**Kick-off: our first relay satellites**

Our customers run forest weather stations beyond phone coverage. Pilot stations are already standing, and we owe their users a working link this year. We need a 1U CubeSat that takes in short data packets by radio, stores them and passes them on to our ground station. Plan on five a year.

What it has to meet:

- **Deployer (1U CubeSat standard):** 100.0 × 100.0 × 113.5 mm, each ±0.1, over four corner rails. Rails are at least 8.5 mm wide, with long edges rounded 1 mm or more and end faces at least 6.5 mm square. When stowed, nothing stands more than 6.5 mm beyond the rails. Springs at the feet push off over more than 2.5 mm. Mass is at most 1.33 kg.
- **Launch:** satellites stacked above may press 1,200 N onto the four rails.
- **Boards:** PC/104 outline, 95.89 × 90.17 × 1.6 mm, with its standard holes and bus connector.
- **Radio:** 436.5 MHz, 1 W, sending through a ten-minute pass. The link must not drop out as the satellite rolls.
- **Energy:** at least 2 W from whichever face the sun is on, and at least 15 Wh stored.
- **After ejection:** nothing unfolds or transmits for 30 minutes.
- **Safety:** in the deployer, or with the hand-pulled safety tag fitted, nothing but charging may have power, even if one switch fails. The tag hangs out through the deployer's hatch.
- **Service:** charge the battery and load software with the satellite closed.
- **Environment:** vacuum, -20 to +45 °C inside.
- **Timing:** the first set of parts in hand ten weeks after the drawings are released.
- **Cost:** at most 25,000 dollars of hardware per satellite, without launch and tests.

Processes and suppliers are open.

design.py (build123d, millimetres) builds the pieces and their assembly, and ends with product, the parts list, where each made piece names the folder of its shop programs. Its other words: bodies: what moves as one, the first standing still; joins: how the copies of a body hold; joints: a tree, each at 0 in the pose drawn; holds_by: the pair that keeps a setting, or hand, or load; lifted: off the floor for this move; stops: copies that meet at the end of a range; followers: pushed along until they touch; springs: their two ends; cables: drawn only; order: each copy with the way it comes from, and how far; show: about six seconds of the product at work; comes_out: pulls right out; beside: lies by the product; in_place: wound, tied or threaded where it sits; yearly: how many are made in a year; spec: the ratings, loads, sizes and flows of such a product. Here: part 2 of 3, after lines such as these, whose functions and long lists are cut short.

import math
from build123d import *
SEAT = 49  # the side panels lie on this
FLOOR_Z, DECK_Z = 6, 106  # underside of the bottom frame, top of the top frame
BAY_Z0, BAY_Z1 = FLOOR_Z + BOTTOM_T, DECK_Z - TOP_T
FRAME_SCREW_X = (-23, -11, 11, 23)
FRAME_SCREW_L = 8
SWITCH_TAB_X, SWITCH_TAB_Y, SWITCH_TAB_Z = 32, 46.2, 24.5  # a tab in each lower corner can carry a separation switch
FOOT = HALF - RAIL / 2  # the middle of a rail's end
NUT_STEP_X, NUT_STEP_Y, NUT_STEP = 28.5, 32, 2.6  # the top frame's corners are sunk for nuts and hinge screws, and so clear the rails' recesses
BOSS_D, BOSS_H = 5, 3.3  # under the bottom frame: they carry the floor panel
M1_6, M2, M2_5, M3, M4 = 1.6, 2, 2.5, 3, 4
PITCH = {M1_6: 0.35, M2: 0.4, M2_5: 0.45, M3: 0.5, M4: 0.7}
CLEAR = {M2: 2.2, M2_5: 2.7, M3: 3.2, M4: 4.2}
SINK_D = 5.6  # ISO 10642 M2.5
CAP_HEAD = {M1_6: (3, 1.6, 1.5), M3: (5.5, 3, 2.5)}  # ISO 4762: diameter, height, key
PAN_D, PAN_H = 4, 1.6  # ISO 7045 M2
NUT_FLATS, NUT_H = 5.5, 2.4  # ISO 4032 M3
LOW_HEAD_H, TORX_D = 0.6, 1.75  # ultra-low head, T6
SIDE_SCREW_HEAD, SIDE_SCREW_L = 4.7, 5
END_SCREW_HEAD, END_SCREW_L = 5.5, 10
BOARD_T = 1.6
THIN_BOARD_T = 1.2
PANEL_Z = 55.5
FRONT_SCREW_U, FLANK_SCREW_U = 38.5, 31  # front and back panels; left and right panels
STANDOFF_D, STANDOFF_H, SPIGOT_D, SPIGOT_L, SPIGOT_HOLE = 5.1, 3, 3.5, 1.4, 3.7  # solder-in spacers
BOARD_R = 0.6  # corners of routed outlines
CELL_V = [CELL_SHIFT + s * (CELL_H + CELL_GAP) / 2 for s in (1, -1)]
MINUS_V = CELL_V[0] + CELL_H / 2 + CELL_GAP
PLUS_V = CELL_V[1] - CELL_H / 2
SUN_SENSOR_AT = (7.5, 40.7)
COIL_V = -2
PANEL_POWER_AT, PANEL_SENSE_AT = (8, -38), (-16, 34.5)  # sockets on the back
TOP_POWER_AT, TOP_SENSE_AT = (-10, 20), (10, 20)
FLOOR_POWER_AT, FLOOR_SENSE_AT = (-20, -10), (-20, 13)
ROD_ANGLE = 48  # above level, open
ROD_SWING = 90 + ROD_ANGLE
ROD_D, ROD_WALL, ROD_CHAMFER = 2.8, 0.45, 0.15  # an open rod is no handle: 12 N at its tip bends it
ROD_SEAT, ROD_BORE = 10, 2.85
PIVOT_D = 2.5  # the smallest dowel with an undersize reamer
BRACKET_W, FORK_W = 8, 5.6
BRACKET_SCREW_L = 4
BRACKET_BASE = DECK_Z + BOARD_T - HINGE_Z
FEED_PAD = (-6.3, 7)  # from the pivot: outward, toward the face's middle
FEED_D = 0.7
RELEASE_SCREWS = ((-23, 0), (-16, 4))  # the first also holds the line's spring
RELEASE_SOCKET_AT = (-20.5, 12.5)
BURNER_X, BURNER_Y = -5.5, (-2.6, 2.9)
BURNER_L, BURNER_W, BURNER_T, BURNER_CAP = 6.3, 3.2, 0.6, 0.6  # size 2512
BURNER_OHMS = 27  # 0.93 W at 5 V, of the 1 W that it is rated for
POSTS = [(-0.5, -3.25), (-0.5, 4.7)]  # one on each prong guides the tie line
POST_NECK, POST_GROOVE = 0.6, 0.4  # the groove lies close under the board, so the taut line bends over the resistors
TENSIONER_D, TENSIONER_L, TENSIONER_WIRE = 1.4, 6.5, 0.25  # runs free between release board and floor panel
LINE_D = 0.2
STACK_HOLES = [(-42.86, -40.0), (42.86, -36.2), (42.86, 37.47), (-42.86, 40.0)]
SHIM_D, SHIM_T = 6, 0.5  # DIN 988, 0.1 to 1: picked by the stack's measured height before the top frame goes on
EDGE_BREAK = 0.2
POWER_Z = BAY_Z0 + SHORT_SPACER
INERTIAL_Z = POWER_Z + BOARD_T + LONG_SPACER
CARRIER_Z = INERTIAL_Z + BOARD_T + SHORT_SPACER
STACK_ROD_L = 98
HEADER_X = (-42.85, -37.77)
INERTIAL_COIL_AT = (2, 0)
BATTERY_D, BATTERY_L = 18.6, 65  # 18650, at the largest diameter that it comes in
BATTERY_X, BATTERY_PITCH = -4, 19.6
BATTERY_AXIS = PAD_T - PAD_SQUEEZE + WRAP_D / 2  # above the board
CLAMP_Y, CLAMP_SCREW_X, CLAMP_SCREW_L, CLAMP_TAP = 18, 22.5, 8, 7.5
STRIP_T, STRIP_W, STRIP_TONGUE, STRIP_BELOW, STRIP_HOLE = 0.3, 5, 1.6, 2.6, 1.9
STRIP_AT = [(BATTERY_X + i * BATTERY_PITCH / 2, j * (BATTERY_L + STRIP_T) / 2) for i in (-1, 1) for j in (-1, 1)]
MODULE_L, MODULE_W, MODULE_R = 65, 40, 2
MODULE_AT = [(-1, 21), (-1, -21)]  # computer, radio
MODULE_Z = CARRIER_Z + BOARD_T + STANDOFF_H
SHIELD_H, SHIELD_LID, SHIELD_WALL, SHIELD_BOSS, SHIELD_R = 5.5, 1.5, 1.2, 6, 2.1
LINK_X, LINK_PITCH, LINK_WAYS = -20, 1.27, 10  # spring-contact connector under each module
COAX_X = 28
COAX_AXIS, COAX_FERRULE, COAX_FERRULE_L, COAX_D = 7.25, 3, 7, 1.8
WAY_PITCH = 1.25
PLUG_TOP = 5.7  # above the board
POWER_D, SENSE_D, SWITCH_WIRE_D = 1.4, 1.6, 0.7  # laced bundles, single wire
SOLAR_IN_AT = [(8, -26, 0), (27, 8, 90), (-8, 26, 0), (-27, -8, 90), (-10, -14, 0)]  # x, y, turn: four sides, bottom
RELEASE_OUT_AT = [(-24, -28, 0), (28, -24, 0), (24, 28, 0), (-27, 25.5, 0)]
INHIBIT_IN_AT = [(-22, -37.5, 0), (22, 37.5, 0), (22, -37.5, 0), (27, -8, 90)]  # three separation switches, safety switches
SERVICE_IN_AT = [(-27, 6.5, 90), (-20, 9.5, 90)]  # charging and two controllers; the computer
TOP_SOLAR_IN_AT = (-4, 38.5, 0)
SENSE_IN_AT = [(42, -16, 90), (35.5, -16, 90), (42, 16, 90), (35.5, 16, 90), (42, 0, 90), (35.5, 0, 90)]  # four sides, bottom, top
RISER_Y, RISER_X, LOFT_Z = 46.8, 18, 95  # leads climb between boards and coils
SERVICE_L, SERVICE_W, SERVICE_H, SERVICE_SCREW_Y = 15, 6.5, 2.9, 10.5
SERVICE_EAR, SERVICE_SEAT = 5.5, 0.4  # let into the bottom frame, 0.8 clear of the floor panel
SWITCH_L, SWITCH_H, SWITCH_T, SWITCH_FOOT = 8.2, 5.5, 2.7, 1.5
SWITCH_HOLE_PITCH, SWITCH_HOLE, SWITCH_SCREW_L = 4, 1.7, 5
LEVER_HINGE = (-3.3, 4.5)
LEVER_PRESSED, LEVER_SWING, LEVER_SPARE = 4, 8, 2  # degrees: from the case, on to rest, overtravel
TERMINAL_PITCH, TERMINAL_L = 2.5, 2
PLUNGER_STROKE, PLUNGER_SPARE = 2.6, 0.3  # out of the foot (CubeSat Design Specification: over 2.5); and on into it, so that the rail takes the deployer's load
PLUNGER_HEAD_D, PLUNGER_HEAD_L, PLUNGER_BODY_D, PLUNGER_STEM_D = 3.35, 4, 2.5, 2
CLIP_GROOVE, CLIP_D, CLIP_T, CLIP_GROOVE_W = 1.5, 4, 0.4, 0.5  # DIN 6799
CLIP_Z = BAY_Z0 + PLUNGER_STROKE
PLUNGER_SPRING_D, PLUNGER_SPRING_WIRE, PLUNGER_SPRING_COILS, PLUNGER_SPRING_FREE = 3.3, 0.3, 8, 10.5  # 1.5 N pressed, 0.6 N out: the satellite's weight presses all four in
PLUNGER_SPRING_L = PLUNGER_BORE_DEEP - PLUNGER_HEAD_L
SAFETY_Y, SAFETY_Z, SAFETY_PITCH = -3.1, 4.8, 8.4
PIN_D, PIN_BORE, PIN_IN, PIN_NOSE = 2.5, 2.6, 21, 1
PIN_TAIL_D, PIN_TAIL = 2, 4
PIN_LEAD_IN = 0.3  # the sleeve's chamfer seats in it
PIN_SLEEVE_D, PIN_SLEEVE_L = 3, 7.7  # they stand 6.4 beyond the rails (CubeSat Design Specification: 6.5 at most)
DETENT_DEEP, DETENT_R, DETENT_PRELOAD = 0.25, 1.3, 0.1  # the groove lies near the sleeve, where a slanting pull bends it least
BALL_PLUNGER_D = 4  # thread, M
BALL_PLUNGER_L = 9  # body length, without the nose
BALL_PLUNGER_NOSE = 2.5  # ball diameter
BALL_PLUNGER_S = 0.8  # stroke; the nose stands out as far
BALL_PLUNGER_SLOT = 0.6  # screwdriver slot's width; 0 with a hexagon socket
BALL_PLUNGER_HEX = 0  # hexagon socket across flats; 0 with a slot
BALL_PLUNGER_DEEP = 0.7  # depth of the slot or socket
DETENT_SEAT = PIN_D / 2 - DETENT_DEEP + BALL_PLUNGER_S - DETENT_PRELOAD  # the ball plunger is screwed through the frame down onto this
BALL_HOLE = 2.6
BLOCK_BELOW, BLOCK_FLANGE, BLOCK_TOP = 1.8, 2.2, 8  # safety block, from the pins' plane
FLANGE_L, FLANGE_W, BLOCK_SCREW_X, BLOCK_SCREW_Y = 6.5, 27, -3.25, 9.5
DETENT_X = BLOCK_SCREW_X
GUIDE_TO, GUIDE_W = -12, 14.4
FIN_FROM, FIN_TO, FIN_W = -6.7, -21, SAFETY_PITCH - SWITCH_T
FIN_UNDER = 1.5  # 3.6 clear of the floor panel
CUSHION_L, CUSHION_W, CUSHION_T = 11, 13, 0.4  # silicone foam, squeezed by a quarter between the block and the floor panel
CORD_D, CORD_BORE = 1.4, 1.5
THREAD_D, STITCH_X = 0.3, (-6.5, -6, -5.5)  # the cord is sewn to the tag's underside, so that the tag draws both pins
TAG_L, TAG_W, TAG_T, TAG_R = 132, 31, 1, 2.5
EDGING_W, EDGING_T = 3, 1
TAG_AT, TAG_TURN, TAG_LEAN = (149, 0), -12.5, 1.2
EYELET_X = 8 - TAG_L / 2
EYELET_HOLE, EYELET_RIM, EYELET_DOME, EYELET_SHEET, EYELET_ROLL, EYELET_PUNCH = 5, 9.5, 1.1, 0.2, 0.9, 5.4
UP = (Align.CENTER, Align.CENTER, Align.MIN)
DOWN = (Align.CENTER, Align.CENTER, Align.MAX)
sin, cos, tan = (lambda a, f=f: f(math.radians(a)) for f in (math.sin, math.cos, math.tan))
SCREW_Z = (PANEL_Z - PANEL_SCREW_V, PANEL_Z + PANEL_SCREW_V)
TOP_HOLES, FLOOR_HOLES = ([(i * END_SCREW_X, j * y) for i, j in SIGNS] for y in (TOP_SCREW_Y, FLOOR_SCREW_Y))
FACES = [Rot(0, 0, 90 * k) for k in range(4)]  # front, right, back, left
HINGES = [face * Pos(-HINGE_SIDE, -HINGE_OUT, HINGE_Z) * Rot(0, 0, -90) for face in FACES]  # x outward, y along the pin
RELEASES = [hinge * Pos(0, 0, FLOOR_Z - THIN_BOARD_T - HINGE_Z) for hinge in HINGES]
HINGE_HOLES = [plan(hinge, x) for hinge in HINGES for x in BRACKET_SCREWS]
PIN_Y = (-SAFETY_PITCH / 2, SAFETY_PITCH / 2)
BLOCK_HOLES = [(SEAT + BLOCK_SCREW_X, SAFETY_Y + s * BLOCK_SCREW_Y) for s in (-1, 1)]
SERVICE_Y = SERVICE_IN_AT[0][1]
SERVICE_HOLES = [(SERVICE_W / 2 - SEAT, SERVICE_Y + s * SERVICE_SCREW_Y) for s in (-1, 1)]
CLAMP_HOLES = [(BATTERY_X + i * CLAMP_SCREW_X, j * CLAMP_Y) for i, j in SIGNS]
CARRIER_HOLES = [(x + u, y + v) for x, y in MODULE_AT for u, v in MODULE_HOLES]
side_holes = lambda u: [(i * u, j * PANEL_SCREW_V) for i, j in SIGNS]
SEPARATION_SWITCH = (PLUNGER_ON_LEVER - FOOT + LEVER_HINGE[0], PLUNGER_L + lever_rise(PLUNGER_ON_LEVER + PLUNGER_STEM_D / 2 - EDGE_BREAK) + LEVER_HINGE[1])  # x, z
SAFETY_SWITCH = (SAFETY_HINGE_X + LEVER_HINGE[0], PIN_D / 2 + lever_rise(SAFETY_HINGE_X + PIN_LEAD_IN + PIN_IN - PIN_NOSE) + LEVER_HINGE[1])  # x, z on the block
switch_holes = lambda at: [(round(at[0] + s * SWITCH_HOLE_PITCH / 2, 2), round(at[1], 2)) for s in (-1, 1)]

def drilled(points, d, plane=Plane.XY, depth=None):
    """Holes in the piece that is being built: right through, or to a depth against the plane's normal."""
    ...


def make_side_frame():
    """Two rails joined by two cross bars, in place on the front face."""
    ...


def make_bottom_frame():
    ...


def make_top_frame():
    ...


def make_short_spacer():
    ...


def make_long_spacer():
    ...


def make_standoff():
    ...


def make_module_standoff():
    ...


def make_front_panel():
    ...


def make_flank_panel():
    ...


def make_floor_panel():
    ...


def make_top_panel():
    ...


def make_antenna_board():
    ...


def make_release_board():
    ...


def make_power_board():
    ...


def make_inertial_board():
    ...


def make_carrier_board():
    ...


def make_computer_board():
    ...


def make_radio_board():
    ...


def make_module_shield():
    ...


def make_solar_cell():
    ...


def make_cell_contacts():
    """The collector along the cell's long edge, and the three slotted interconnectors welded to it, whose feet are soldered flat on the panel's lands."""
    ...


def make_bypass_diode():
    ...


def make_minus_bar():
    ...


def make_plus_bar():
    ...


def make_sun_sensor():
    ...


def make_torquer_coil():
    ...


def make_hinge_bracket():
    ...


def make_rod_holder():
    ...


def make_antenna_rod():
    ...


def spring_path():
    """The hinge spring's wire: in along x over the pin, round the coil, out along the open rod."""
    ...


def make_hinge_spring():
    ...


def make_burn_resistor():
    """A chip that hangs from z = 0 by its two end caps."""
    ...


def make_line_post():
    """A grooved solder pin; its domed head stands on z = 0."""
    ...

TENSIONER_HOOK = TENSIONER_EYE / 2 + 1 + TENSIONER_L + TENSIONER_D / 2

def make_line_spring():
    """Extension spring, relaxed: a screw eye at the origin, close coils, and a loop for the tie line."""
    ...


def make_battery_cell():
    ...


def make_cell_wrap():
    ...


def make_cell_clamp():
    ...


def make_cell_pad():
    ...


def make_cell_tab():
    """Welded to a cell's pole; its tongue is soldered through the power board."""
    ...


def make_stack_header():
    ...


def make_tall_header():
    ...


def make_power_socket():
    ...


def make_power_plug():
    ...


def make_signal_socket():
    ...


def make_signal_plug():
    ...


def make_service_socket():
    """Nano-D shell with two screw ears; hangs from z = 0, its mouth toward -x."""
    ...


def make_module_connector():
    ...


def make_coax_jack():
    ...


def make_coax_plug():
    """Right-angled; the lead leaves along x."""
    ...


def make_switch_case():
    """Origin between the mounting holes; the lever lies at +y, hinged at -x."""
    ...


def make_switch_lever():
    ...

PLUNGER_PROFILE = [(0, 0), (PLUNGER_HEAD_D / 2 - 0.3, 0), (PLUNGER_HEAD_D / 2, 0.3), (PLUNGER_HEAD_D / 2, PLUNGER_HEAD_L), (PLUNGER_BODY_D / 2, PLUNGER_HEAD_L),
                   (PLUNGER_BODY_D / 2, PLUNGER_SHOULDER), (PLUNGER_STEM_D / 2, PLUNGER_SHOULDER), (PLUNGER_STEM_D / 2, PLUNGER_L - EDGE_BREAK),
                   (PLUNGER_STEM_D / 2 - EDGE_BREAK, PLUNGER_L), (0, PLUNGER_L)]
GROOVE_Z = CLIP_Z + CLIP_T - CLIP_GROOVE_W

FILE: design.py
def make_switch_plunger():
    with BuildPart() as plunger:
        with BuildSketch(Plane.XZ):
            Polygon(*PLUNGER_PROFILE, align=None)
            with Locations((CLIP_GROOVE / 2, GROOVE_Z)):
                Rectangle(CLIP_GROOVE, CLIP_GROOVE_W, align=Align.MIN, mode=Mode.SUBTRACT)
        revolve(axis=Axis.Z)
    return plunger.part


def make_plunger_spring():
    with BuildPart() as spring:
        Cylinder(PLUNGER_SPRING_D / 2, PLUNGER_SPRING_L, align=UP)
        Hole(PLUNGER_SPRING_D / 2 - PLUNGER_SPRING_WIRE)
    return spring.part


def make_e_clip():
    with BuildPart() as clip:
        with BuildSketch():
            Circle(CLIP_D / 2)
            Circle(CLIP_GROOVE / 2, mode=Mode.SUBTRACT)
            Rectangle(CLIP_D, 0.85 * CLIP_GROOVE, align=(Align.MIN, Align.CENTER), mode=Mode.SUBTRACT)
        extrude(amount=CLIP_T)
    return clip.part


# ======== Safety pins: origin on the block's outer face between the pins, x outward ========

BLOCK_OUTLINE = [(0, FLANGE_W / 2), (-FLANGE_L, FLANGE_W / 2), (-FLANGE_L, GUIDE_W / 2), (GUIDE_TO, GUIDE_W / 2)]
BLOCK_OUTLINE += [(x, -y) for x, y in BLOCK_OUTLINE[::-1]]


def make_safety_block():
    with BuildPart() as block:
        with BuildSketch(Plane.XY.offset(-BLOCK_BELOW)):
            Polygon(*BLOCK_OUTLINE, align=None)
        extrude(amount=BLOCK_BELOW + BLOCK_FLANGE)
        with Locations((FIN_TO, 0, FIN_UNDER)):  # the fin carries both switches
            Box(FIN_FROM - FIN_TO, FIN_W, BLOCK_TOP - FIN_UNDER, align=(Align.MIN, Align.CENTER, Align.MIN))
        drilled([(y, 0) for y in PIN_Y], PIN_BORE, Plane.YZ)
        with Locations(*[Plane.YZ * Pos(y, 0) for y in PIN_Y]):
            Cone(PIN_BORE / 2, PIN_BORE / 2 + PIN_LEAD_IN, PIN_LEAD_IN, align=DOWN, mode=Mode.SUBTRACT)
        for d, floor in ((CLEAR[M4], DETENT_SEAT), (BALL_HOLE, 0)):
            drilled([(DETENT_X, y) for y in PIN_Y], d, Plane.XY.offset(BLOCK_FLANGE), BLOCK_FLANGE - floor)
        drilled(switch_holes(SAFETY_SWITCH), M1_6, Plane.XZ)
        with Locations(*[Location((BLOCK_SCREW_X, s * BLOCK_SCREW_Y, -BLOCK_BELOW), (180, 0, 0)) for s in (-1, 1)]):
            CounterSinkHole(CLEAR[M2_5] / 2, SINK_D / 2, counter_sink_angle=90)
    return block.part


def make_panel_cushion():
    with BuildPart() as cushion:
        with BuildSketch():
            RectangleRounded(CUSHION_L, CUSHION_W, MODULE_R)
        extrude(amount=CUSHION_T)
    return cushion.part


def make_safety_pin():
    """Along z, nose down; z = 0 is the shoulder that the sleeve stands on."""
    r, tail_r = PIN_D / 2, PIN_TAIL_D / 2
    with BuildPart() as pin:
        with BuildSketch(Plane.XZ):
            Polygon((0, -PIN_IN), (r / 2, -PIN_IN), (r, PIN_NOSE - PIN_IN), (r, 0), (tail_r, 0), (tail_r, PIN_TAIL - EDGE_BREAK), (tail_r - EDGE_BREAK, PIN_TAIL), (0, PIN_TAIL), align=None)
            with Locations((r - DETENT_DEEP + DETENT_R, DETENT_X + PIN_LEAD_IN)):
                Circle(DETENT_R, mode=Mode.SUBTRACT)
        revolve(axis=Axis.Z)
    return pin.part


def make_pin_sleeve():
    """Crimped over the pin's tail and the cord's end."""
    with BuildPart() as ferrule:
        Cylinder(PIN_SLEEVE_D / 2, PIN_SLEEVE_L, align=UP)
        chamfer(ferrule.edges().filter_by(GeomType.CIRCLE), EDGE_BREAK)
        Cylinder(PIN_TAIL_D / 2, PIN_TAIL, align=UP, mode=Mode.SUBTRACT)
        Hole(CORD_BORE / 2)
    return ferrule.part


def make_detent_body():
    r = BALL_PLUNGER_NOSE / 2
    lip = 0.12 * r
    mouth = math.sqrt(r * r - max(0, r - BALL_PLUNGER_S - lip) ** 2) + 0.02
    with BuildPart() as body:
        with Locations((0, 0, -BALL_PLUNGER_L / 2)):
            Cylinder(BALL_PLUNGER_D / 2, BALL_PLUNGER_L)
        chamfer(body.edges().filter_by(GeomType.CIRCLE), 0.08 * BALL_PLUNGER_D)
        with Locations((0, 0, -lip / 2)):
            Cylinder(mouth, lip, mode=Mode.SUBTRACT)  # rolled in, keeps the ball
        with Locations((0, 0, -lip - 0.3 * BALL_PLUNGER_L)):
            Cylinder(r + 0.05, 0.6 * BALL_PLUNGER_L, mode=Mode.SUBTRACT)  # room for the spring
        if BALL_PLUNGER_SLOT:
            with Locations((0, 0, BALL_PLUNGER_DEEP / 2 - BALL_PLUNGER_L)):
                Box(2 * BALL_PLUNGER_D, BALL_PLUNGER_SLOT, BALL_PLUNGER_DEEP, mode=Mode.SUBTRACT)
        else:
            with BuildSketch(Plane.XY.offset(-BALL_PLUNGER_L)):
                RegularPolygon(BALL_PLUNGER_HEX / 2, 6, major_radius=False)
            extrude(amount=BALL_PLUNGER_DEEP, mode=Mode.SUBTRACT)
    return body.part


def make_detent_ball():
    with BuildPart() as ball:
        with Locations((0, 0, BALL_PLUNGER_S - BALL_PLUNGER_NOSE / 2)):
            Sphere(BALL_PLUNGER_NOSE / 2)
    return ball.part


def make_tag():
    with BuildPart() as tag:
        with BuildSketch():
            RectangleRounded(TAG_L, TAG_W, TAG_R)
        extrude(amount=TAG_T)
        drilled([(EYELET_X, 0)], EYELET_PUNCH)
    return tag.part


def make_tag_edging():
    with BuildPart() as edging:
        with BuildSketch():
            RectangleRounded(TAG_L, TAG_W, TAG_R)
            RectangleRounded(TAG_L - 2 * EDGING_W, TAG_W - 2 * EDGING_W, BOARD_R, mode=Mode.SUBTRACT)
        extrude(amount=EDGING_T)
    return edging.part


def make_eyelet():
    wide, back = (EYELET_RIM - EYELET_HOLE) / 4, -TAG_T - EYELET_SHEET
    with BuildPart() as eyelet:
        with BuildSketch(Plane.XZ):
            with Locations((EYELET_HOLE / 2 + wide, 0)):  # the flange is a hollow dome
                Ellipse(wide, EYELET_DOME)
                Ellipse(wide - EYELET_SHEET, EYELET_DOME - EYELET_SHEET, mode=Mode.SUBTRACT)
                Rectangle(2 * EYELET_RIM, EYELET_RIM, align=(Align.CENTER, Align.MAX), mode=Mode.SUBTRACT)
        revolve(axis=Axis.Z)
        with BuildSketch(Plane.XZ):
            with Locations((EYELET_HOLE / 2 + EYELET_ROLL / 2, back)):  # the tube's end, rolled over the washer
                Circle(EYELET_ROLL / 2)
                Circle(EYELET_ROLL / 2 - EYELET_SHEET * 0.8, mode=Mode.SUBTRACT)
                Rectangle(2 * EYELET_RIM, EYELET_RIM, align=(Align.CENTER, Align.MIN), mode=Mode.SUBTRACT)
            with Locations((EYELET_HOLE / 2, back)):
                Rectangle(EYELET_SHEET, -back, align=Align.MIN)
        revolve(axis=Axis.Z)
    return eyelet.part


def make_eyelet_washer():
    with BuildPart() as washer:
        with Locations((0, 0, -TAG_T)):
            Cylinder(EYELET_RIM / 2, EYELET_SHEET, align=DOWN)
        Hole(EYELET_HOLE / 2 + EYELET_SHEET + 0.05)
    return washer.part


# ======== Standard fasteners ========

def shank(d, length):
    with BuildPart(mode=Mode.PRIVATE) as rod:
        Cylinder(d / 2, length, align=DOWN)
        chamfer(rod.edges().sort_by(Axis.Z)[0], 0.12 * d)
    return rod.part


def low_head_screw(head, length):
    with BuildPart() as screw:
        Cylinder(head / 2, LOW_HEAD_H, align=UP)
        chamfer(screw.edges().sort_by(Axis.Z)[-1], EDGE_BREAK)
        add(shank(M2_5, length))
        with BuildSketch(Plane.XY.offset(LOW_HEAD_H)):
            Circle(TORX_D / 2)
            with PolarLocations(0.57 * TORX_D, 6):
                Circle(0.2 * TORX_D, mode=Mode.SUBTRACT)
        extrude(amount=-1, mode=Mode.SUBTRACT)
    return screw.part


def cap_screw(d, length):
    head, high, key = CAP_HEAD[d]
    with BuildPart() as screw:
        Cylinder(head / 2, high, align=UP)
        chamfer(screw.edges().sort_by(Axis.Z)[-1], d / 15)
        add(shank(d, length))
        with BuildSketch(Plane.XY.offset(high)):
            RegularPolygon(key / 2, 6, major_radius=False)
        extrude(amount=-0.55 * high, mode=Mode.SUBTRACT)
    return screw.part


def make_panel_screw():
    return low_head_screw(SIDE_SCREW_HEAD, SIDE_SCREW_L)


def make_standoff_screw():
    return low_head_screw(END_SCREW_HEAD, END_SCREW_L)


def make_frame_screw():
    with BuildPart() as screw:
        Cone(M2_5 / 2, SINK_D / 2, (SINK_D - M2_5) / 2, align=DOWN)
        add(shank(M2_5, FRAME_SCREW_L))
        with BuildSketch():
            RegularPolygon(1.5 / 2, 6, major_radius=False)
        extrude(amount=-1.1, mode=Mode.SUBTRACT)
    return screw.part


def make_hinge_screw():
    with BuildPart() as screw:
        Cylinder(PAN_D / 2, PAN_H, align=UP)
        fillet(screw.edges().sort_by(Axis.Z)[-1], PAN_H / 2)
        add(shank(M2, BRACKET_SCREW_L))
        with Locations((0, 0, PAN_H)):
            for turn in (0, 90):
                Box(M2, 0.45, 0.9, rotation=(0, 0, turn), align=DOWN, mode=Mode.SUBTRACT)
    return screw.part


def make_clamp_screw():
    return cap_screw(M3, CLAMP_SCREW_L)


def make_switch_screw():
    return cap_screw(M1_6, SWITCH_SCREW_L)


def make_stack_nut():
    with BuildPart() as nut:
        with BuildSketch():
            RegularPolygon(NUT_FLATS / 2, 6, major_radius=False)
            Circle(M3 / 2, mode=Mode.SUBTRACT)
        extrude(amount=NUT_H)
    return nut.part


def make_stack_shim():
    with BuildPart() as ring:
        Cylinder(SHIM_D / 2, SHIM_T, align=UP)
        Hole(M3 / 2 + 0.03)
    return ring.part


def make_stack_rod():
    return shank(M3, STACK_ROD_L)


def make_hinge_pin():
    with BuildPart() as pin:
        Cylinder(PIVOT_D / 2, BRACKET_W, align=UP)
        chamfer(pin.edges().filter_by(GeomType.CIRCLE), PIVOT_D / 10)
    return pin.part


# ======== Places ========

FLIP = Rot(180, 0, 0)
SIDE_FRAMES = FACES[::2]
SIDE_PANELS = [face * Pos(0, -SEAT, PANEL_Z) * Rot(90, 0, 0) for face in FACES]
END_PANELS = [Pos(0, 0, FLOOR_Z - BOSS_H) * Rot(0, 0, 90) * FLIP, Pos(0, 0, DECK_Z + BOARD_T + STANDOFF_H)]
PANELS = SIDE_PANELS + END_PANELS  # front, right, back, left, bottom, top
CELLS = [panel * Pos(0, v, BOARD_T) for panel in PANELS for v in CELL_V]
behind = lambda panel, at: panel * Pos(*at) * Rot(0, 180, 0)
under_power = lambda x, y, turn: Pos(x, y, POWER_Z) * Rot(0, 0, turn) * FLIP
on_board = lambda z, x, y, turn=0: Pos(x, y, z + BOARD_T) * Rot(0, 0, turn)
PANEL_POWER = [behind(p, PANEL_POWER_AT) for p in SIDE_PANELS] + [behind(END_PANELS[0], FLOOR_POWER_AT), behind(END_PANELS[1], TOP_POWER_AT)]
PANEL_SENSE = [behind(p, PANEL_SENSE_AT) for p in SIDE_PANELS] + [behind(END_PANELS[0], FLOOR_SENSE_AT), behind(END_PANELS[1], TOP_SENSE_AT)]
RELEASE_IN = [place * Pos(*RELEASE_SOCKET_AT, THIN_BOARD_T) for place in RELEASES]
SOLAR_IN = [under_power(*at) for at in SOLAR_IN_AT] + [on_board(POWER_Z, *TOP_SOLAR_IN_AT)]
RELEASE_OUT = [under_power(*at) for at in RELEASE_OUT_AT]
INHIBIT_IN = [under_power(*at) for at in INHIBIT_IN_AT]
SERVICE_IN = [under_power(*at) for at in SERVICE_IN_AT]
SENSE_IN = [on_board(CARRIER_Z, *at) for at in SENSE_IN_AT]
POWER_PORTS = PANEL_POWER + RELEASE_IN + SOLAR_IN + RELEASE_OUT + INHIBIT_IN
SIGNAL_PORTS = PANEL_SENSE + SENSE_IN + SERVICE_IN
MODULES = [Pos(*at, MODULE_Z) for at in MODULE_AT]
COAX = [MODULES[1] * Pos(COAX_X, 0, THIN_BOARD_T) * Rot(0, 0, 180), Pos(0, 0, DECK_Z) * Rot(0, 0, -90) * FLIP]
SERVICE = Pos(SERVICE_W / 2 - SEAT, SERVICE_Y, FLOOR_Z + SERVICE_SEAT)
BATTERIES = [on_board(POWER_Z, BATTERY_X, 0, turn) * Pos(-BATTERY_PITCH / 2, BATTERY_L / 2, BATTERY_AXIS) * Rot(90, 0, 0) for turn in (0, 180)]
HOLDERS = [hinge * Rot(0, -ROD_ANGLE, 0) for hinge in HINGES]
BLOCK = Pos(SEAT, SAFETY_Y, SAFETY_Z)
PINS = [BLOCK * Pos(-PIN_LEAD_IN, y) * Rot(0, 90, 0) for y in PIN_Y]
DETENTS = [BLOCK * Pos(DETENT_X, y, DETENT_SEAT) * FLIP for y in PIN_Y]
FEET = [(frame, s) for s in (-1, 1) for frame in SIDE_FRAMES]  # the first three have a switch
PLUNGERS = [frame * Pos(s * FOOT, -FOOT) for frame, s in FEET]
lever_down = lambda x, y, z, s=-1: Plane((x, y, z), x_dir=(s, 0, 0), z_dir=(0, s, 0)).location  # s: the way that the lever points
SWITCHES = [frame * lever_down(-s * SEPARATION_SWITCH[0], SWITCH_T / 2 - SWITCH_TAB_Y, SEPARATION_SWITCH[1], s) for frame, s in FEET[:3]]
SWITCHES += [BLOCK * lever_down(SAFETY_SWITCH[0], y, SAFETY_SWITCH[1]) for y in PIN_Y]
TAG = Pos(*TAG_AT, TAG_L / 2 * sin(TAG_LEAN)) * Rot(0, 0, TAG_TURN) * Rot(0, TAG_LEAN, 0)
EYELET = TAG * Pos(EYELET_X, 0, TAG_T)

if __name__ == "__main__":
    copies = lambda piece, places: [place * piece for place in places]
    at_height = lambda points, *heights: [Pos(x, y, z) for z in heights for x, y in points]
    assembly = Compound(children=[
        Pos(0, 0, FLOOR_Z) * make_bottom_frame(),  # Bottom frame-1
        Pos(0, 0, BAY_Z1) * make_top_frame(),  # Top frame-1
        *copies(make_side_frame(), SIDE_FRAMES),  # Side frame
        *copies(make_frame_screw(), [f * Pos(x, -SEAT, z) * Rot(90, 0, 0) for f in SIDE_FRAMES for x in FRAME_SCREW_X for z in SCREW_Z]),  # Frame screw
        *copies(make_stack_rod(), at_height(STACK_HOLES, DECK_Z - 0.1)),  # Stack rod
        *copies(make_stack_nut(), at_height(STACK_HOLES, DECK_Z - NUT_STEP)),  # Stack nut
        *copies(make_short_spacer(), at_height(STACK_HOLES, BAY_Z0, INERTIAL_Z + BOARD_T)),  # Short spacer
        *copies(make_long_spacer(), at_height(STACK_HOLES, POWER_Z + BOARD_T, CARRIER_Z + BOARD_T)),  # Long spacer
        *copies(make_stack_shim(), at_height(STACK_HOLES, BAY_Z1 - SHIM_T)),  # Stack shim
        Pos(0, 0, POWER_Z) * make_power_board(),  # Power board-1
        Pos(0, 0, INERTIAL_Z) * make_inertial_board(),  # Inertial board-1
        Pos(0, 0, CARRIER_Z) * make_carrier_board(),  # Carrier board-1
        *copies(make_tall_header(), [on_board(POWER_Z, x, 0) for x in HEADER_X]),  # Tall header
        *copies(make_stack_header(), [on_board(z, x, 0) for z in (INERTIAL_Z, CARRIER_Z) for x in HEADER_X]),  # Stack header
        on_board(POWER_Z, BATTERY_X, 0) * make_cell_pad(),  # Cell pad-1
        *copies(make_battery_cell(), BATTERIES),  # Battery cell
        *copies(make_cell_wrap(), BATTERIES),  # Cell wrap
        *copies(make_cell_tab(), [on_board(POWER_Z, x, y + STRIP_T / 2) * Rot(90, 0, 0) for x, y in STRIP_AT]),  # Cell tab
        *copies(make_cell_clamp(), [on_board(POWER_Z, BATTERY_X, s * CLAMP_Y) for s in (-1, 1)]),  # Cell clamp
        *copies(make_clamp_screw(), [p * FLIP for p in at_height(CLAMP_HOLES, POWER_Z)]),  # Clamp screw
        MODULES[0] * make_computer_board(),  # Computer board-1
        MODULES[1] * make_radio_board(),  # Radio board-1
        *copies(make_module_shield(), [m * Pos(0, 0, THIN_BOARD_T) for m in MODULES]),  # Module shield
        *copies(make_module_connector(), [m * Pos(LINK_X, 0, -STANDOFF_H) for m in MODULES]),  # Module connector
        *copies(make_module_standoff(), at_height(CARRIER_HOLES, CARRIER_Z + BOARD_T)),  # Module standoff
        *copies(make_standoff(), [behind(END_PANELS[1], at) for at in TOP_HOLES]),  # Standoff
        *copies(make_standoff_screw(), [p * FLIP for p in at_height(FLOOR_HOLES, FLOOR_Z - BOSS_H - BOARD_T)] + [END_PANELS[1] * p for p in at_height(TOP_HOLES, BOARD_T)]
                + at_height(CARRIER_HOLES, MODULE_Z + THIN_BOARD_T + SHIELD_H)),  # Standoff screw
        *copies(make_coax_jack(), COAX),  # Coax jack
        *copies(make_coax_plug(), COAX),  # Coax plug
        *copies(make_front_panel(), SIDE_PANELS[::2]),  # Front panel
        *copies(make_flank_panel(), SIDE_PANELS[1::2]),  # Flank panel
        END_PANELS[0] * make_floor_panel(),  # Floor panel-1
        END_PANELS[1] * make_top_panel(),  # Top panel-1
        *copies(make_panel_screw(), [p * Pos(u, v, BOARD_T) for p, across in zip(SIDE_PANELS, 2 * [FRONT_SCREW_U, FLANK_SCREW_U]) for u, v in side_holes(across)]),  # Panel screw
        *copies(make_solar_cell(), CELLS),  # Solar cell
        *copies(make_cell_contacts(), CELLS),  # Cell contacts
        *copies(make_bypass_diode(), CELLS),  # Bypass diode
        *copies(make_minus_bar(), [p * Pos(0, MINUS_V, BOARD_T) for p in PANELS]),  # Minus bar
        *copies(make_plus_bar(), [p * Pos(0, PLUS_V, BOARD_T) * Rot(0, 0, 180) for p in PANELS]),  # Plus bar
        *copies(make_sun_sensor(), [p * Pos(*SUN_SENSOR_AT, BOARD_T) for p in PANELS]),  # Sun sensor
        *copies(make_torquer_coil(), [behind(p, (0, COIL_V)) for p in SIDE_PANELS] + [on_board(INERTIAL_Z, *INERTIAL_COIL_AT)]),  # Torquer coil
        *copies(make_power_socket(), POWER_PORTS),  # Power socket
        *copies(make_power_plug(), POWER_PORTS),  # Power plug
        *copies(make_signal_socket(), SIGNAL_PORTS),  # Signal socket
        *copies(make_signal_plug(), SIGNAL_PORTS),  # Signal plug
        Pos(0, 0, DECK_Z) * make_antenna_board(),  # Antenna board-1
        *copies(make_hinge_bracket(), HINGES),  # Hinge bracket
        *copies(make_hinge_screw(), [p * FLIP for p in at_height(HINGE_HOLES, DECK_Z)]),  # Hinge screw
        *copies(make_hinge_pin(), [h * Pos(0, BRACKET_W / 2) * Rot(90, 0, 0) for h in HINGES]),  # Hinge pin
        *copies(make_hinge_spring(), HINGES),  # Hinge spring
        *copies(make_rod_holder(), HOLDERS),  # Rod holder
        *copies(make_antenna_rod(), [h * Pos(ROD_SEAT, 0) for h in HOLDERS]),  # Antenna rod
        *copies(make_release_board(), RELEASES),  # Release board
        *copies(make_burn_resistor(), [p * Pos(BURNER_X, y) for p in RELEASES for y in BURNER_Y]),  # Burn resistor
        *copies(make_line_post(), [p * Pos(*at, THIN_BOARD_T) for p in RELEASES for at in POSTS]),  # Line post
        *copies(make_line_spring(), [p * Pos(*RELEASE_SCREWS[0]) * FLIP for p in RELEASES]),  # Line spring
        *copies(make_panel_screw(), [p * Pos(*at, -over) * FLIP for p in RELEASES for at, over in zip(RELEASE_SCREWS, (TENSIONER_WIRE, 0))] + [p * FLIP for p in at_height(SERVICE_HOLES, FLOOR_Z + SERVICE_SEAT - THIN_BOARD_T)]),  # Floor screw
        SERVICE * make_service_socket(),  # Service socket-1
        *copies(make_switch_plunger(), PLUNGERS),  # Switch plunger
        *copies(make_plunger_spring(), [p * Pos(0, 0, PLUNGER_HEAD_L) for p in PLUNGERS]),  # Plunger spring
        *copies(make_e_clip(), [p * Pos(0, 0, CLIP_Z) * Rot(0, 0, -90) for p in PLUNGERS]),  # E-clip
        *copies(make_switch_case(), SWITCHES),  # Switch case
        *copies(make_switch_lever(), SWITCHES),  # Switch lever
        *copies(make_switch_screw(), [p * Rot(turn, 0, 0) * Pos(s * SWITCH_HOLE_PITCH / 2, 0, SWITCH_T / 2) for p, turn in zip(SWITCHES, (180, 180, 0, 0, 180)) for s in (-1, 1)]),  # Switch screw
        BLOCK * make_safety_block(),  # Safety block-1
        *copies(make_frame_screw(), [p * FLIP for p in at_height(BLOCK_HOLES, SAFETY_Z - BLOCK_BELOW)]),  # Block screw
        BLOCK * Pos(GUIDE_TO / 2, 0, -BLOCK_BELOW) * FLIP * make_panel_cushion(),  # Panel cushion-1
        *copies(make_detent_body(), DETENTS),  # Detent body
        *copies(make_detent_ball(), [p * Pos(0, 0, -DETENT_PRELOAD) for p in DETENTS]),  # Detent ball
        *copies(make_safety_pin(), PINS),  # Safety pin
        *copies(make_pin_sleeve(), PINS),  # Pin sleeve
        TAG * make_tag(),  # Tag-1
        TAG * Pos(0, 0, TAG_T) * make_tag_edging(),  # Tag edging-1
        EYELET * make_eyelet(),  # Eyelet-1
        EYELET * make_eyelet_washer(),  # Eyelet washer-1
    ])


# ======== The product ========

def each(name, *numbers):
    """Names of copies: each("Rod", 1, 4) is Rod-1 to Rod-4."""
    return [f"{name}-{n}" for n in range(numbers[0], numbers[-1] + 1)]


def spot(place, *at):
    return [round(v, 3) for v in (place * Pos(*at)).position]


def way(place, *along):
    return [round(v, 4) for v in (place * Pos(*along)).position - place.position]


def made(folder, material, finish, **more):
    return {"folder": folder, "material": material, "finish": finish, **more}


def bought(name, material, finish, grams, **more):
    return {"bought": name, "material": material, "finish": finish, "grams": grams, **more}


def thread(d, start, end, male=True):
    return [{"male": male, "d": d, "pitch": PITCH[d], "from": [0, 0, start], "to": [0, 0, end]}]


def put(names, source=(0, 0, 1), travel=30, **more):
    return {"put": [names] if isinstance(names, str) else names, "from": list(source), "travel": travel, **more}


def group(name, first, *steps):
    return {"group": name, "steps": [{"put": [first]}, *steps]}


def laced(d, *corners, finish="white plastic"):
    """A lead on the frame along straight runs, its corners bent as wide as the runs allow, to four diameters."""
    points = [Vector(*p) for p in corners]
    runs = [(b - a).normalized() for a, b in zip(points, points[1:])]
    room = [(b - a).length for a, b in zip(points, points[1:])]
    need = [0, *(tan(a.get_angle(b) / 2) for a, b in zip(runs, runs[1:])), 0]
    through = [(points[0], runs[0])]
    for k in range(1, len(points) - 1):
        radius = min(4 * d, room[k - 1] / (need[k - 1] + need[k]), room[k] / (need[k] + need[k + 1]))
        through += [(points[k] - runs[k - 1] * radius * need[k], runs[k - 1]), (points[k] + runs[k] * radius * need[k], runs[k])]
    through.append((points[-1], runs[-1]))
    through = [now for now, then in zip(through, through[1:]) if (then[0] - now[0]).length > 0.2] + through[-1:]
    return {"d": d, "finish": finish, "through": [["frame", [round(v, 2) for v in p], [round(v, 3) for v in t]] for p, t in through]}


def tail(port, out=0, across=0):
    """A point on a plug's lead, so far out from its back."""
    return spot(port, across, 0, PLUG_TOP + out)


def level(point, z):
    return (*point[:2], z)


def looped(a, b, z, toward, reach):
    """A power lead between two upright plugs, with a flat service loop at height z that reaches so far in a direction."""
    start, end = Vector(level(tail(a), z)), Vector(level(tail(b), z))
    along = Vector(cos(toward), sin(toward))
    apex, across = (start + end) / 2 + along * reach, along.rotate(Axis.Z, 90) * 4 * POWER_D
    side = math.copysign(1, (start - end).dot(across))
    return laced(POWER_D, tail(a), start, apex + across * side, apex - across * side, end, tail(b))


def solar_leads():
    """Each is long enough to be unplugged with its panel held 35 off."""
    sides = []
    for face, a, b in zip(FACES, PANEL_POWER, SOLAR_IN):
        u, z = PANEL_POWER_AT[0], tail(a)[2]
        loop = [spot(face, u, -r, high) for r, high in ((37, z), (29, FLOOR_Z + 1), (7.5, FLOOR_Z + 1), (7.5, z))]
        sides.append(laced(POWER_D, tail(a), *loop, level(tail(b), z), tail(b)))
    a, b = PANEL_POWER[5], SOLAR_IN[5]
    x, z = TOP_POWER_AT[0], LOFT_Z + 4
    top = laced(POWER_D, tail(a), level(tail(a), z), (x, -2, z), (x - 11, -2, z), (x - 11, 26, LOFT_Z), (x, 36, LOFT_Z), (x, RISER_Y, LOFT_Z), (x, RISER_Y, INERTIAL_Z - 2), tail(b, 5), tail(b))
    return [*sides, looped(PANEL_POWER[4], SOLAR_IN[4], BAY_Z0 + 2, 0, 15), top]


def release_leads():
    return [looped(a, b, BAY_Z0 + 4.5, 90 * k + 180, 15) for k, (a, b) in enumerate(zip(RELEASE_IN, RELEASE_OUT))]


def sensor_leads():
    (front, right, back, left, bottom, top), ends = PANEL_SENSE, SENSE_IN
    z, low, run = tail(front)[2], BAY_Z0 + 2.5, 31
    drop = lambda port, high: [level(tail(port), high), tail(port)]
    routes = [[tail(front), (tail(front)[0], -run + 6, z), (tail(ends[0])[0] - 10, -run, z - 3), (tail(ends[0])[0], -run, z - 5), *drop(ends[0], z - 5)],
              [tail(right), (14, tail(right)[1], z), (14, -5, z), (27, -5, z - 3), *drop(ends[1], z - 3)],
              [tail(back), (tail(back)[0], 19, z), (tail(back)[0] + 11, 19, z), (tail(back)[0] + 11, run + 4, z), (tail(ends[2])[0], run + 4, z), *drop(ends[2], z)],
              [tail(left), (-33, tail(left)[1], z), (-20, -10, z), (0, -10, z), (0, 11, z), (22, 11, z), *drop(ends[3], z)],
              [tail(bottom), level(tail(bottom), low), (RISER_X, -RISER_Y + 8, low), (RISER_X, -RISER_Y, low + 6), (RISER_X, -RISER_Y, LOFT_Z), *drop(ends[4], LOFT_Z)],
              [tail(top), level(tail(top), LOFT_Z + 4), (TOP_SENSE_AT[0], -12, LOFT_Z + 4), (22, -12, LOFT_Z + 4), (22, 0, LOFT_Z), *drop(ends[5], LOFT_Z)]]
    return [laced(SENSE_D, *route, finish="grey plastic") for route in routes]


def switch_wires():
    """Two wires from each switch, from its common and its closed-at-rest terminal."""
    tip, wires = -SWITCH_FOOT - TERMINAL_L, []
    for switch, port, turn, inward in zip(SWITCHES[:3], INHIBIT_IN, (1, -1, -1), (-1, -1, 1)):
        for s, across in ((1, turn * WAY_PITCH / 2), (-1, -turn * WAY_PITCH / 2)):
            start = (s * TERMINAL_PITCH, tip + 0.6)
            wires.append([spot(switch, *start, inward * 0.45), spot(switch, *start, inward * (9 + s)), tail(port, 5 + s, across), tail(port, 0, across)])
    for switch, ways in zip(SWITCHES[3:], ((-1.5, -0.5), (0.5, 1.5))):
        for s, n in zip((1, -1), ways):
            wires.append([spot(switch, s * TERMINAL_PITCH, tip), spot(switch, s * TERMINAL_PITCH, tip - 2), tail(INHIBIT_IN[3], 2, n * WAY_PITCH), tail(INHIBIT_IN[3], 0, n * WAY_PITCH)])
    return [laced(SWITCH_WIRE_D, *wire, finish="red plastic") for wire in wires]


def service_lead(port):
    start = spot(SERVICE, SERVICE_W / 2, tail(port)[1] - SERVICE_Y, -SERVICE_H / 2)
    return laced(SENSE_D, start, level(tail(port), start[2]), tail(port), finish="grey plastic")


def coax_lead():
    a, b = (spot(port, COAX_FERRULE_L, 0, COAX_AXIS) for port in COAX)
    return laced(COAX_D, a, (b[0], a[1], a[2]), (b[0], a[1], b[2]), b, finish="brown plastic")


def feed_wire(hinge):
    start, end = spot(hinge, 0, BRACKET_W / 2), spot(hinge, *FEED_PAD, BRACKET_BASE + FEED_D / 2)
    return laced(FEED_D, start, spot(hinge, 0, FEED_PAD[1] - 0.8), spot(hinge, -4.3, FEED_PAD[1], BRACKET_BASE + FEED_D / 2 + 0.1), end, finish="silver")


def tie_line(place):
    """A loop of line, knotted to the spring, that ran over one resistor, round both posts and the rod between them, and back over the other."""
    knot = Vector(RELEASE_SCREWS[0][0] + TENSIONER_HOOK + TENSIONER_D / 2 + LINE_D, 0, -TENSIONER_WIRE)
    r, low, groove = (POST_NECK + LINE_D) / 2, -BURNER_T - LINE_D / 2, -POST_GROOVE / 2
    line = lambda *points: {"d": LINE_D, "finish": "white cord", "through": [["frame", spot(place, *at), way(place, *along)] for at, along in points]}
    strands = []
    for x, y in POSTS:
        flank = Vector(x, y + math.copysign(r, y), groove)
        run = flank - knot
        over = [((u, run.Y * (u - knot.X) / run.X, low), run) for u in (BURNER_X - BURNER_L / 2, BURNER_X, BURNER_X + BURNER_L / 2)]
        strands.append([(knot, run), *over, (flank, (1, 0, 0))])
    x, y = POSTS[1]
    loose = [((x + r, y, groove), (0, -1, 0)), ((ROD_D / 2 + LINE_D, 0.5, low), (0.3, -1, 0))]
    return [line(*strands[0][:3]), line(*strands[1], *loose)]


def tag_cord():
    ends = [spot(pin, 0, 0, PIN_SLEEVE_L - 2) for pin in PINS]
    return {"d": CORD_D, "finish": "black plastic", "through": [
        ["pin 2", ends[1], [1, 0, 0]], ["pin 2", spot(PINS[1], 0, 0, PIN_SLEEVE_L + 1), [1, 0, 0]], ["frame", [71, 3.8, 3.2], [1, 0.45, -0.2]], ["frame", [81.5, 11, 1.4], [1, 0.55, -0.1]],
        ["frame", spot(EYELET, -3.6, 0.9, -2.7), way(EYELET, 1, 0.1, 0.2)], ["frame", spot(EYELET, 0.2, 0, -0.4), way(EYELET, 0.8, -0.4, 1)], ["frame", spot(EYELET, 4, -5, 3), way(EYELET, 0.2, -1, 0)],
        ["frame", [90, -5, 5.8], [-1, -1, -0.05]], ["frame", [78, -10, 4.6], [-1, 0, 0]],
        ["pin 1", spot(PINS[0], 0, 0, PIN_SLEEVE_L + 1), [-1, 0, 0]], ["pin 1", ends[0], [-1, 0, 0]]]}


def cord_stitch(x):
    """A loop of thread from the tag's underside round the cord."""
    r, y, z = (CORD_D + THREAD_D) / 2, 0.5, -2.8
    points = [((x, y - r, -TAG_T), (0, 0, -1)), ((x, y - r, z), (0, 0, -1)), ((x, y, z - r), (0, 1, 0)), ((x, y + r, z), (0, 0, 1)), ((x, y + r, -TAG_T), (0, 0, 1))]
    return {"d": THREAD_D, "finish": "red cord", "through": [["frame", spot(EYELET, *at), way(EYELET, *along)] for at, along in points]}


ALUMINIUM, STAINLESS = "aluminium 6061-T6", "stainless steel 303"
ROD_ALLOY, PIN_STEEL = "aluminium 7075-T6", "stainless steel 420"
ANODISED, BROWN = "#5c665c anodised aluminium", "#6e5a22 plastic"
CELL_UNIT = "triple-junction GaAs solar cell 80 x 40, 2.4 V 0.5 A, with cover glass, interconnectors and bypass diode"
BATTERY_UNIT = "lithium-ion cell 18650 with solder tabs, 3.7 V 2600 mAh"
SWITCH_UNIT = "ultra-subminiature microswitch 8.2 x 5.5 x 2.7 with leaf lever, 0.5 A 30 V"
DETENT_UNIT = "ball plunger M4 x 9, slot, steel, 4 to 9 N"
EYELET_UNIT = "eyelet with washer 5 mm, rim 9.5, brass"
PANEL_NAMES = ["Front panel-1", "Flank panel-1", "Front panel-2", "Flank panel-2", "Floor panel-1", "Top panel-1"]
POWER_HOSTS = PANEL_NAMES + each("Release board", 1, 4) + 14 * ["Power board-1"]
SIGNAL_HOSTS = PANEL_NAMES + 6 * ["Carrier board-1"] + 2 * ["Power board-1"]
ABOVE, BELOW = (0, 0, 1), (0, 0, -1)
FIVE, FOUR, TWO = range(1, 6), range(1, 5), range(1, 3)
PLUNGER_JOINTS = [f"separation {kind} {n}" for kind in ("plunger", "spring") for n in TWO]


def plugged(kind, first, last, source):
    return [put(each(f"{kind} socket", first, last), source, 10), put(each(f"{kind} plug", first, last), source, 10)]


def panel_group(n):
    out, back = way(PANELS[n - 1], 0, 0, 1), way(PANELS[n - 1], 0, 0, -1)
    return group(f"panel {n}", PANEL_NAMES[n - 1], *plugged("Power", n, n, back), *plugged("Signal", n, n, back), *[put(f"Torquer coil-{n}", back, 10)] * (n < 5),
                 *[put(each("Standoff", 1, 4), back, 10)] * (n == 6),
                 *[put([f"{name}-{c}" for name in ("Solar cell", "Cell contacts", "Bypass diode")], out, 10) for c in (2 * n, 2 * n - 1)],
                 put([f"Minus bar-{n}", f"Plus bar-{n}", f"Sun sensor-{n}"], out, 10))


def rod_group(n):
    return group(f"rod {n}", f"Rod holder-{n}", put(f"Antenna rod-{n}", way(HOLDERS[n - 1], 1, 0, 0), 12), put(f"Hinge spring-{n}", way(HOLDERS[n - 1], 0, 0, -1), 12))


def hinge_group(n):
    """The pin goes in from the rail's side, until it is flush with the anvil under the far cheek."""
    return group(f"hinge {n}", f"Hinge bracket-{n}", put(f"@rod {n}", way(HINGES[n - 1], 1, 0), 12), put(f"Hinge pin-{n}", way(HINGES[n - 1], 0, -1), 10))


def side_group(n):
    inward, feet = way(SIDE_FRAMES[n - 1], 0, 1, 0), (n, n + 2)
    return group(f"side {n}", f"Side frame-{n}",
                 *[step for k in feet for step in (put(f"Plunger spring-{k}", BELOW, 12), put(f"Switch plunger-{k}", BELOW, 18), put(f"E-clip-{k}", inward, 10))],
                 *[step for k in feet if k < 4 for step in (put([f"Switch case-{k}", f"Switch lever-{k}"], inward, 10), put(each("Switch screw", 2 * k - 1, 2 * k), inward, 10))])


def release_group(n):
    return group(f"release {n}", f"Release board-{n}", *plugged("Power", 6 + n, 6 + n, ABOVE), put(each("Burn resistor", 2 * n - 1, 2 * n), BELOW, 8),
                 put(each("Line post", 2 * n - 1, 2 * n), ABOVE, 8))


SPRING_TIPS = spring_path()[0] @ 0, spring_path()[-1] @ 1

product = {
    "name": "1U CubeSat",
    "yearly": 5,
    "pieces": {
        "Side frame": made("side_frame", ALUMINIUM, ANODISED),
        "Bottom frame": made("bottom_frame", ALUMINIUM, ANODISED),
        "Top frame": made("top_frame", ALUMINIUM, ANODISED),
        "Short spacer": made("short_spacer", ALUMINIUM, "aluminium"),
        "Long spacer": made("long_spacer", ALUMINIUM, "aluminium"),
        "Front panel": made("front_panel", "FR4", BROWN),
        "Flank panel": made("flank_panel", "FR4", BROWN),
        "Floor panel": made("floor_panel", "FR4", BROWN),
        "Top panel": made("top_panel", "FR4", BROWN),
        "Antenna board": made("antenna_board", "FR4", "#3a2a18 plastic"),
        "Release board": made("release_board", "FR4", "#6b3f1e plastic"),
        "Power board": made("power_board", "FR4", "green plastic"),
        "Inertial board": made("inertial_board", "FR4", "green plastic"),
        "Carrier board": made("carrier_board", "FR4", "green plastic"),
        "Computer board": made("computer_board", "FR4", "green plastic"),
        "Radio board": made("radio_board", "FR4", "green plastic"),
        "Module shield": made("module_shield", ALUMINIUM, "aluminium"),
        "Minus bar": made("minus_bar", "copper", "silver"),
        "Plus bar": made("plus_bar", "copper", "silver"),
        "Hinge bracket": made("hinge_bracket", ALUMINIUM, "nickel"),
        "Rod holder": made("rod_holder", "brass C360", "nickel"),
        "Antenna rod": made("antenna_rod", ROD_ALLOY, "gold"),
        "Hinge spring": made("hinge_spring", "stainless spring steel 301", "stainless steel", flexible=True),
        "Cell clamp": made("cell_clamp", ALUMINIUM, "#141414 anodised aluminium"),
        "Cell pad": made("cell_pad", "foam", "grey foam"),
        "Switch plunger": made("switch_plunger", STAINLESS, "stainless steel"),
        "Plunger spring": made("plunger_spring", "stainless steel 304", "stainless steel"),
        "Safety block": made("safety_block", ALUMINIUM, ANODISED),
        "Panel cushion": made("panel_cushion", "foam", "grey foam"),
        "Safety pin": made("safety_pin", PIN_STEEL, "stainless steel"),
        "Pin sleeve": made("pin_sleeve", ALUMINIUM, "#141414 anodised aluminium"),
        "Tag": made("tag", "fabric", "#e8261c fabric"),
        "Tag edging": made("tag_edging", "fabric", "#e8261c fabric"),
        "Solar cell": bought(CELL_UNIT, "glass", "#060608 plastic", 3.5),
        "Cell contacts": bought(CELL_UNIT, "silver", "silver", 0.045),
        "Bypass diode": bought(CELL_UNIT, "silver", "silver", 0.003),
        "Sun sensor": bought("silicon photodiode 4 x 1.8 x 0.5, surface mount", "epoxy", "#7fa39c plastic", 0.01),
        "Torquer coil": bought("air-core torquer coil 60 x 60 x 0.5, self-bonded copper wire, 3.3 V 45 ohm", "copper", "#7a3b22 plastic", 2.5),
        "Battery cell": bought(BATTERY_UNIT, "steel", "#2f6fb3 plastic", 47),
        "Cell tab": bought(BATTERY_UNIT, "nickel", "nickel", 0.16),
        "Cell wrap": bought("self-adhesive polyimide tape, 62 wide and 0.06 thick, five turns", "polyimide", "#b8741a plastic", 1.5),
        "Standoff": bought("solder-in standoff 5.1 x 3 with spigot, bore 2.7, tinned steel", "steel", "tin", 0.39),
        "Module standoff": bought("solder-in standoff M2.5 x 3, 5.1 across, with spigot, tinned steel", "steel", "tin", 0.42, threads=thread(M2_5, STANDOFF_H, -SPIGOT_L, male=False)),
        "Tall header": bought("PC/104 elevated socket 2 x 26, 2.54 mm pitch, 3 A", "pbt", "black plastic", 12),
        "Stack header": bought("PC/104 stack-through header 2 x 26, 2.54 mm pitch, 3 A", "pbt", "black plastic", 8.5),
        "Module connector": bought("one-piece spring-contact connector 2 x 10, 1.27 mm pitch, 3 mm high", "lcp", "black plastic", 0.4),
        "Power socket": bought("board socket, 4 ways, 1.25 mm pitch, 1 A", "pa46", "#e8e0c8 plastic", 0.15),
        "Power plug": bought("keyed crimp plug, 4 ways, 1.25 mm pitch, 1 A", "pa66", "white plastic", 0.1),
        "Signal socket": bought("board socket, 6 ways, 1.25 mm pitch, 1 A", "pa46", "#e8e0c8 plastic", 0.2),
        "Signal plug": bought("keyed crimp plug, 6 ways, 1.25 mm pitch, 1 A", "pa66", "white plastic", 0.15),
        "Service socket": bought("nano-D socket connector, 15 ways, with screw ears", "aluminium", "nickel", 1),
        "Coax jack": bought("MCX board jack, 50 ohm", "brass", "gold", 0.6),
        "Coax plug": bought("MCX right-angle plug, 50 ohm", "brass", "gold", 1.2),
        "Burn resistor": bought(f"thick-film chip resistor {BURNER_OHMS} ohm 1%, size 2512, 1 W", "ceramic", "black plastic", 0.045),
        "Line post": bought("solder pin 1 x 2.2 with domed head and wire groove, tinned brass", "brass", "tin", 0.02),
        "Line spring": bought("extension spring 0.25 x 1.4, with screw eye and loop, 2.5 N at 2 mm", "stainless steel 302", "stainless steel", 0.03),
        "Switch case": bought(SWITCH_UNIT, "pbt", "black plastic", 0.3),
        "Switch lever": bought(SWITCH_UNIT, "stainless steel 301", "stainless steel", 0.04),
        "Detent body": bought(DETENT_UNIT, "mild steel", "blackened steel", 0.67, threads=thread(M4, -BALL_PLUNGER_L, 0)),
        "Detent ball": bought(DETENT_UNIT, "hardened steel", "hardened steel", 0.064),
        "Stack shim": bought("shim ring 3 x 6 x 0.5, steel, DIN 988", "steel strip, cold rolled", "steel", 0.083),
        "Eyelet": bought(EYELET_UNIT, "brass", "nickel", 0.23),
        "Eyelet washer": bought(EYELET_UNIT, "brass", "nickel", 0.08),
        "Panel screw": bought("ultra-low head screw M2.5 x 5, T6, blackened A4", "stainless steel 316", "blackened steel", 0.26, threads=thread(M2_5, 0, -SIDE_SCREW_L)),
        "Floor screw": bought("ultra-low head screw M2.5 x 5, T6, blackened A4", "stainless steel 316", "blackened steel", 0.26, threads=thread(M2_5, 0, -SIDE_SCREW_L)),
        "Standoff screw": bought("ultra-low head screw M2.5 x 10, T6, A4", "stainless steel 316", "stainless steel", 0.48, threads=thread(M2_5, 0, -END_SCREW_L)),
        **{name: {"bought": size, "finish": "stainless steel"} for name, size in {
            "Frame screw": "ISO10642 M2.5x8", "Block screw": "ISO10642 M2.5x8", "Hinge screw": "ISO7045 M2x4", "Clamp screw": "ISO4762 M3x8",
            "Switch screw": "ISO4762 M1.6x5", "Stack nut": "ISO4032 M3",
            "Stack rod": "ROD M3x98", "Hinge pin": "ISO2338 2.5x8", "E-clip": "DIN6799 1.5"}.items()},
    },
    "bodies": {
        "frame": ["Bottom frame-1"],
        **{f"rod {n}": [f"Rod holder-{n}", f"Antenna rod-{n}"] for n in FOUR},
        **{f"plunger {n}": [f"Switch plunger-{n}", f"E-clip-{n}"] for n in FOUR},
        **{f"pin {n}": [f"Safety pin-{n}", f"Pin sleeve-{n}"] for n in TWO},
        **{f"ball {n}": [f"Detent ball-{n}"] for n in TWO},
        **{f"lever {n}": [f"Switch lever-{n}"] for n in FIVE},
    },

    "joins": [
        *[[f"Solar cell-{2 * n + c}", panel, "glue"] for n, panel in enumerate(PANEL_NAMES) for c in TWO],
        *[[f"{name}-{n}", f"Solar cell-{n}", "glue"] for n in range(1, len(CELLS) + 1) for name in ("Cell contacts", "Bypass diode")],  # welded by the cell's maker and bonded under its cover glass
        *[[f"Cell contacts-{2 * n + c}", panel, "solder"] for n, panel in enumerate(PANEL_NAMES) for c in TWO],
        *[[f"{name}-{n}", panel, "solder"] for n, panel in enumerate(PANEL_NAMES, 1) for name in ("Minus bar", "Plus bar", "Sun sensor")],
        *[[f"Torquer coil-{n}", host, "glue"] for n, host in enumerate(PANEL_NAMES[:4] + ["Inertial board-1"], 1)],
        *[join for kind, hosts in (("Power", POWER_HOSTS), ("Signal", SIGNAL_HOSTS)) for n, host in enumerate(hosts, 1)
          for join in ([f"{kind} socket-{n}", host, "solder"], [f"{kind} plug-{n}", f"{kind} socket-{n}", "press"])],  # a friction lock, staked with adhesive for flight
        *[[f"Tall header-{n}", "Power board-1", "solder"] for n in TWO],
        *[[f"Stack header-{n}", "Inertial board-1" if n < 3 else "Carrier board-1", "solder"] for n in FOUR],
        *[[f"Module connector-{n}", "Carrier board-1", "solder"] for n in TWO],
        ["Coax jack-1", "Radio board-1", "solder"], ["Coax jack-2", "Antenna board-1", "solder"],
        *[[f"Coax plug-{n}", f"Coax jack-{n}", "press"] for n in TWO],  # an MCX snaps on
        *[[name, "Top panel-1", "solder"] for name in each("Standoff", 1, 4)],
        *[[name, "Carrier board-1", "solder"] for name in each("Module standoff", 1, 8)],
        ["Cell pad-1", "Power board-1", "glue"], ["Panel cushion-1", "Safety block-1", "glue"],
        *[[f"Cell wrap-{c}", other, "glue"] for c in TWO for other in (f"Battery cell-{c}", *each("Cell clamp", 1, 2))],
        *[[f"Cell tab-{n}", "Power board-1", "solder"] for n in FOUR],
        *[[f"Hinge pin-{n}", f"Hinge bracket-{n}", "press"] for n in FOUR],
        *[[f"Antenna rod-{n}", f"Rod holder-{n}", "glue"] for n in FOUR],  # silver-filled epoxy
        *[[f"{name}-{n}", f"Release board-{(n + 1) // 2}", "solder"] for name in ("Burn resistor", "Line post") for n in range(1, 9)],
        # Thread lock holds what is set by its thread; every screw and nut has a drop of it too
        *[[f"Detent body-{n}", "Bottom frame-1", "glue"] for n in TWO],
        *[[f"Stack rod-{n}", "Bottom frame-1", "glue"] for n in FOUR],
        *[[f"Pin sleeve-{n}", f"Safety pin-{n}", "crimp"] for n in TWO],
        ["Tag edging-1", "Tag-1", "sew"], ["Eyelet-1", "Tag-1", "crimp"],
    ],
    "joints": [
        *[{"name": f"antenna {n}", "type": "hinge", "on": "frame", "moves": f"rod {n}", "at": spot(h, 0, 0), "axis": way(h, 0, 1), "range": [0, ROD_SWING]} for n, h in zip(FOUR, HINGES)],
        *[{"name": name, "type": "slide", "on": "frame", "moves": f"plunger {n}", "at": spot(p, 0, 0, FLOOR_Z), "axis": BELOW, "range": [-PLUNGER_SPARE, PLUNGER_STROKE],
           "lifted": True, "holds_by": "load"} for n, name, p in zip(FOUR, PLUNGER_JOINTS, PLUNGERS)],
        *[{"name": f"safety pin {n}", "type": "slide", "on": "frame", "moves": f"pin {n}", "at": spot(p, 0, 0), "axis": [1, 0, 0], "range": [0, PIN_IN + 1],
           "comes_out": True, "holds_by": [f"Detent ball-{n}", f"Safety pin-{n}"]} for n, p in zip(TWO, PINS)],
        *[{"name": f"detent {n}", "type": "slide", "on": "frame", "moves": f"ball {n}", "at": spot(p, 0, 0), "axis": ABOVE, "range": [-DETENT_PRELOAD, BALL_PLUNGER_S - DETENT_PRELOAD]}
          for n, p in zip(TWO, DETENTS)],
        *[{"name": f"switch {n}", "type": "hinge", "on": "frame", "moves": f"lever {n}", "at": spot(p, *LEVER_HINGE), "axis": way(p, 0, 0, 1), "range": [-LEVER_SPARE, LEVER_SWING]} for n, p in zip(FIVE, SWITCHES)],
    ],
    "stops": [
        *[{"joint": f"antenna {n}", "at": 0, "between": [f"Rod holder-{n}", f"Hinge bracket-{n}"]} for n in FOUR],
        *[{"joint": f"antenna {n}", "at": ROD_SWING, "between": [f"Antenna rod-{n}", f"Release board-{n}"]} for n in FOUR],
        *[{"joint": joint, "at": at, "between": [f"{name}-{n}", f"Side frame-{2 - n % 2}"]} for n, joint in zip(FOUR, PLUNGER_JOINTS)
          for at, name in ((-PLUNGER_SPARE, "Switch plunger"), (PLUNGER_STROKE, "E-clip"))],
        *[{"joint": f"safety pin {n}", "at": 0, "between": [f"Pin sleeve-{n}", "Safety block-1"]} for n in TWO],
    ],
    "followers": [
        *[{"joint": f"switch {n}", "between": [f"Switch lever-{n}", pusher], "toward": 1} for n, pusher in zip(FIVE, each("Switch plunger", 1, 3) + each("Safety pin", 1, 2))],
        *[{"joint": f"detent {n}", "between": [f"Detent ball-{n}", f"Safety pin-{n}"], "toward": -1} for n in TWO],
    ],
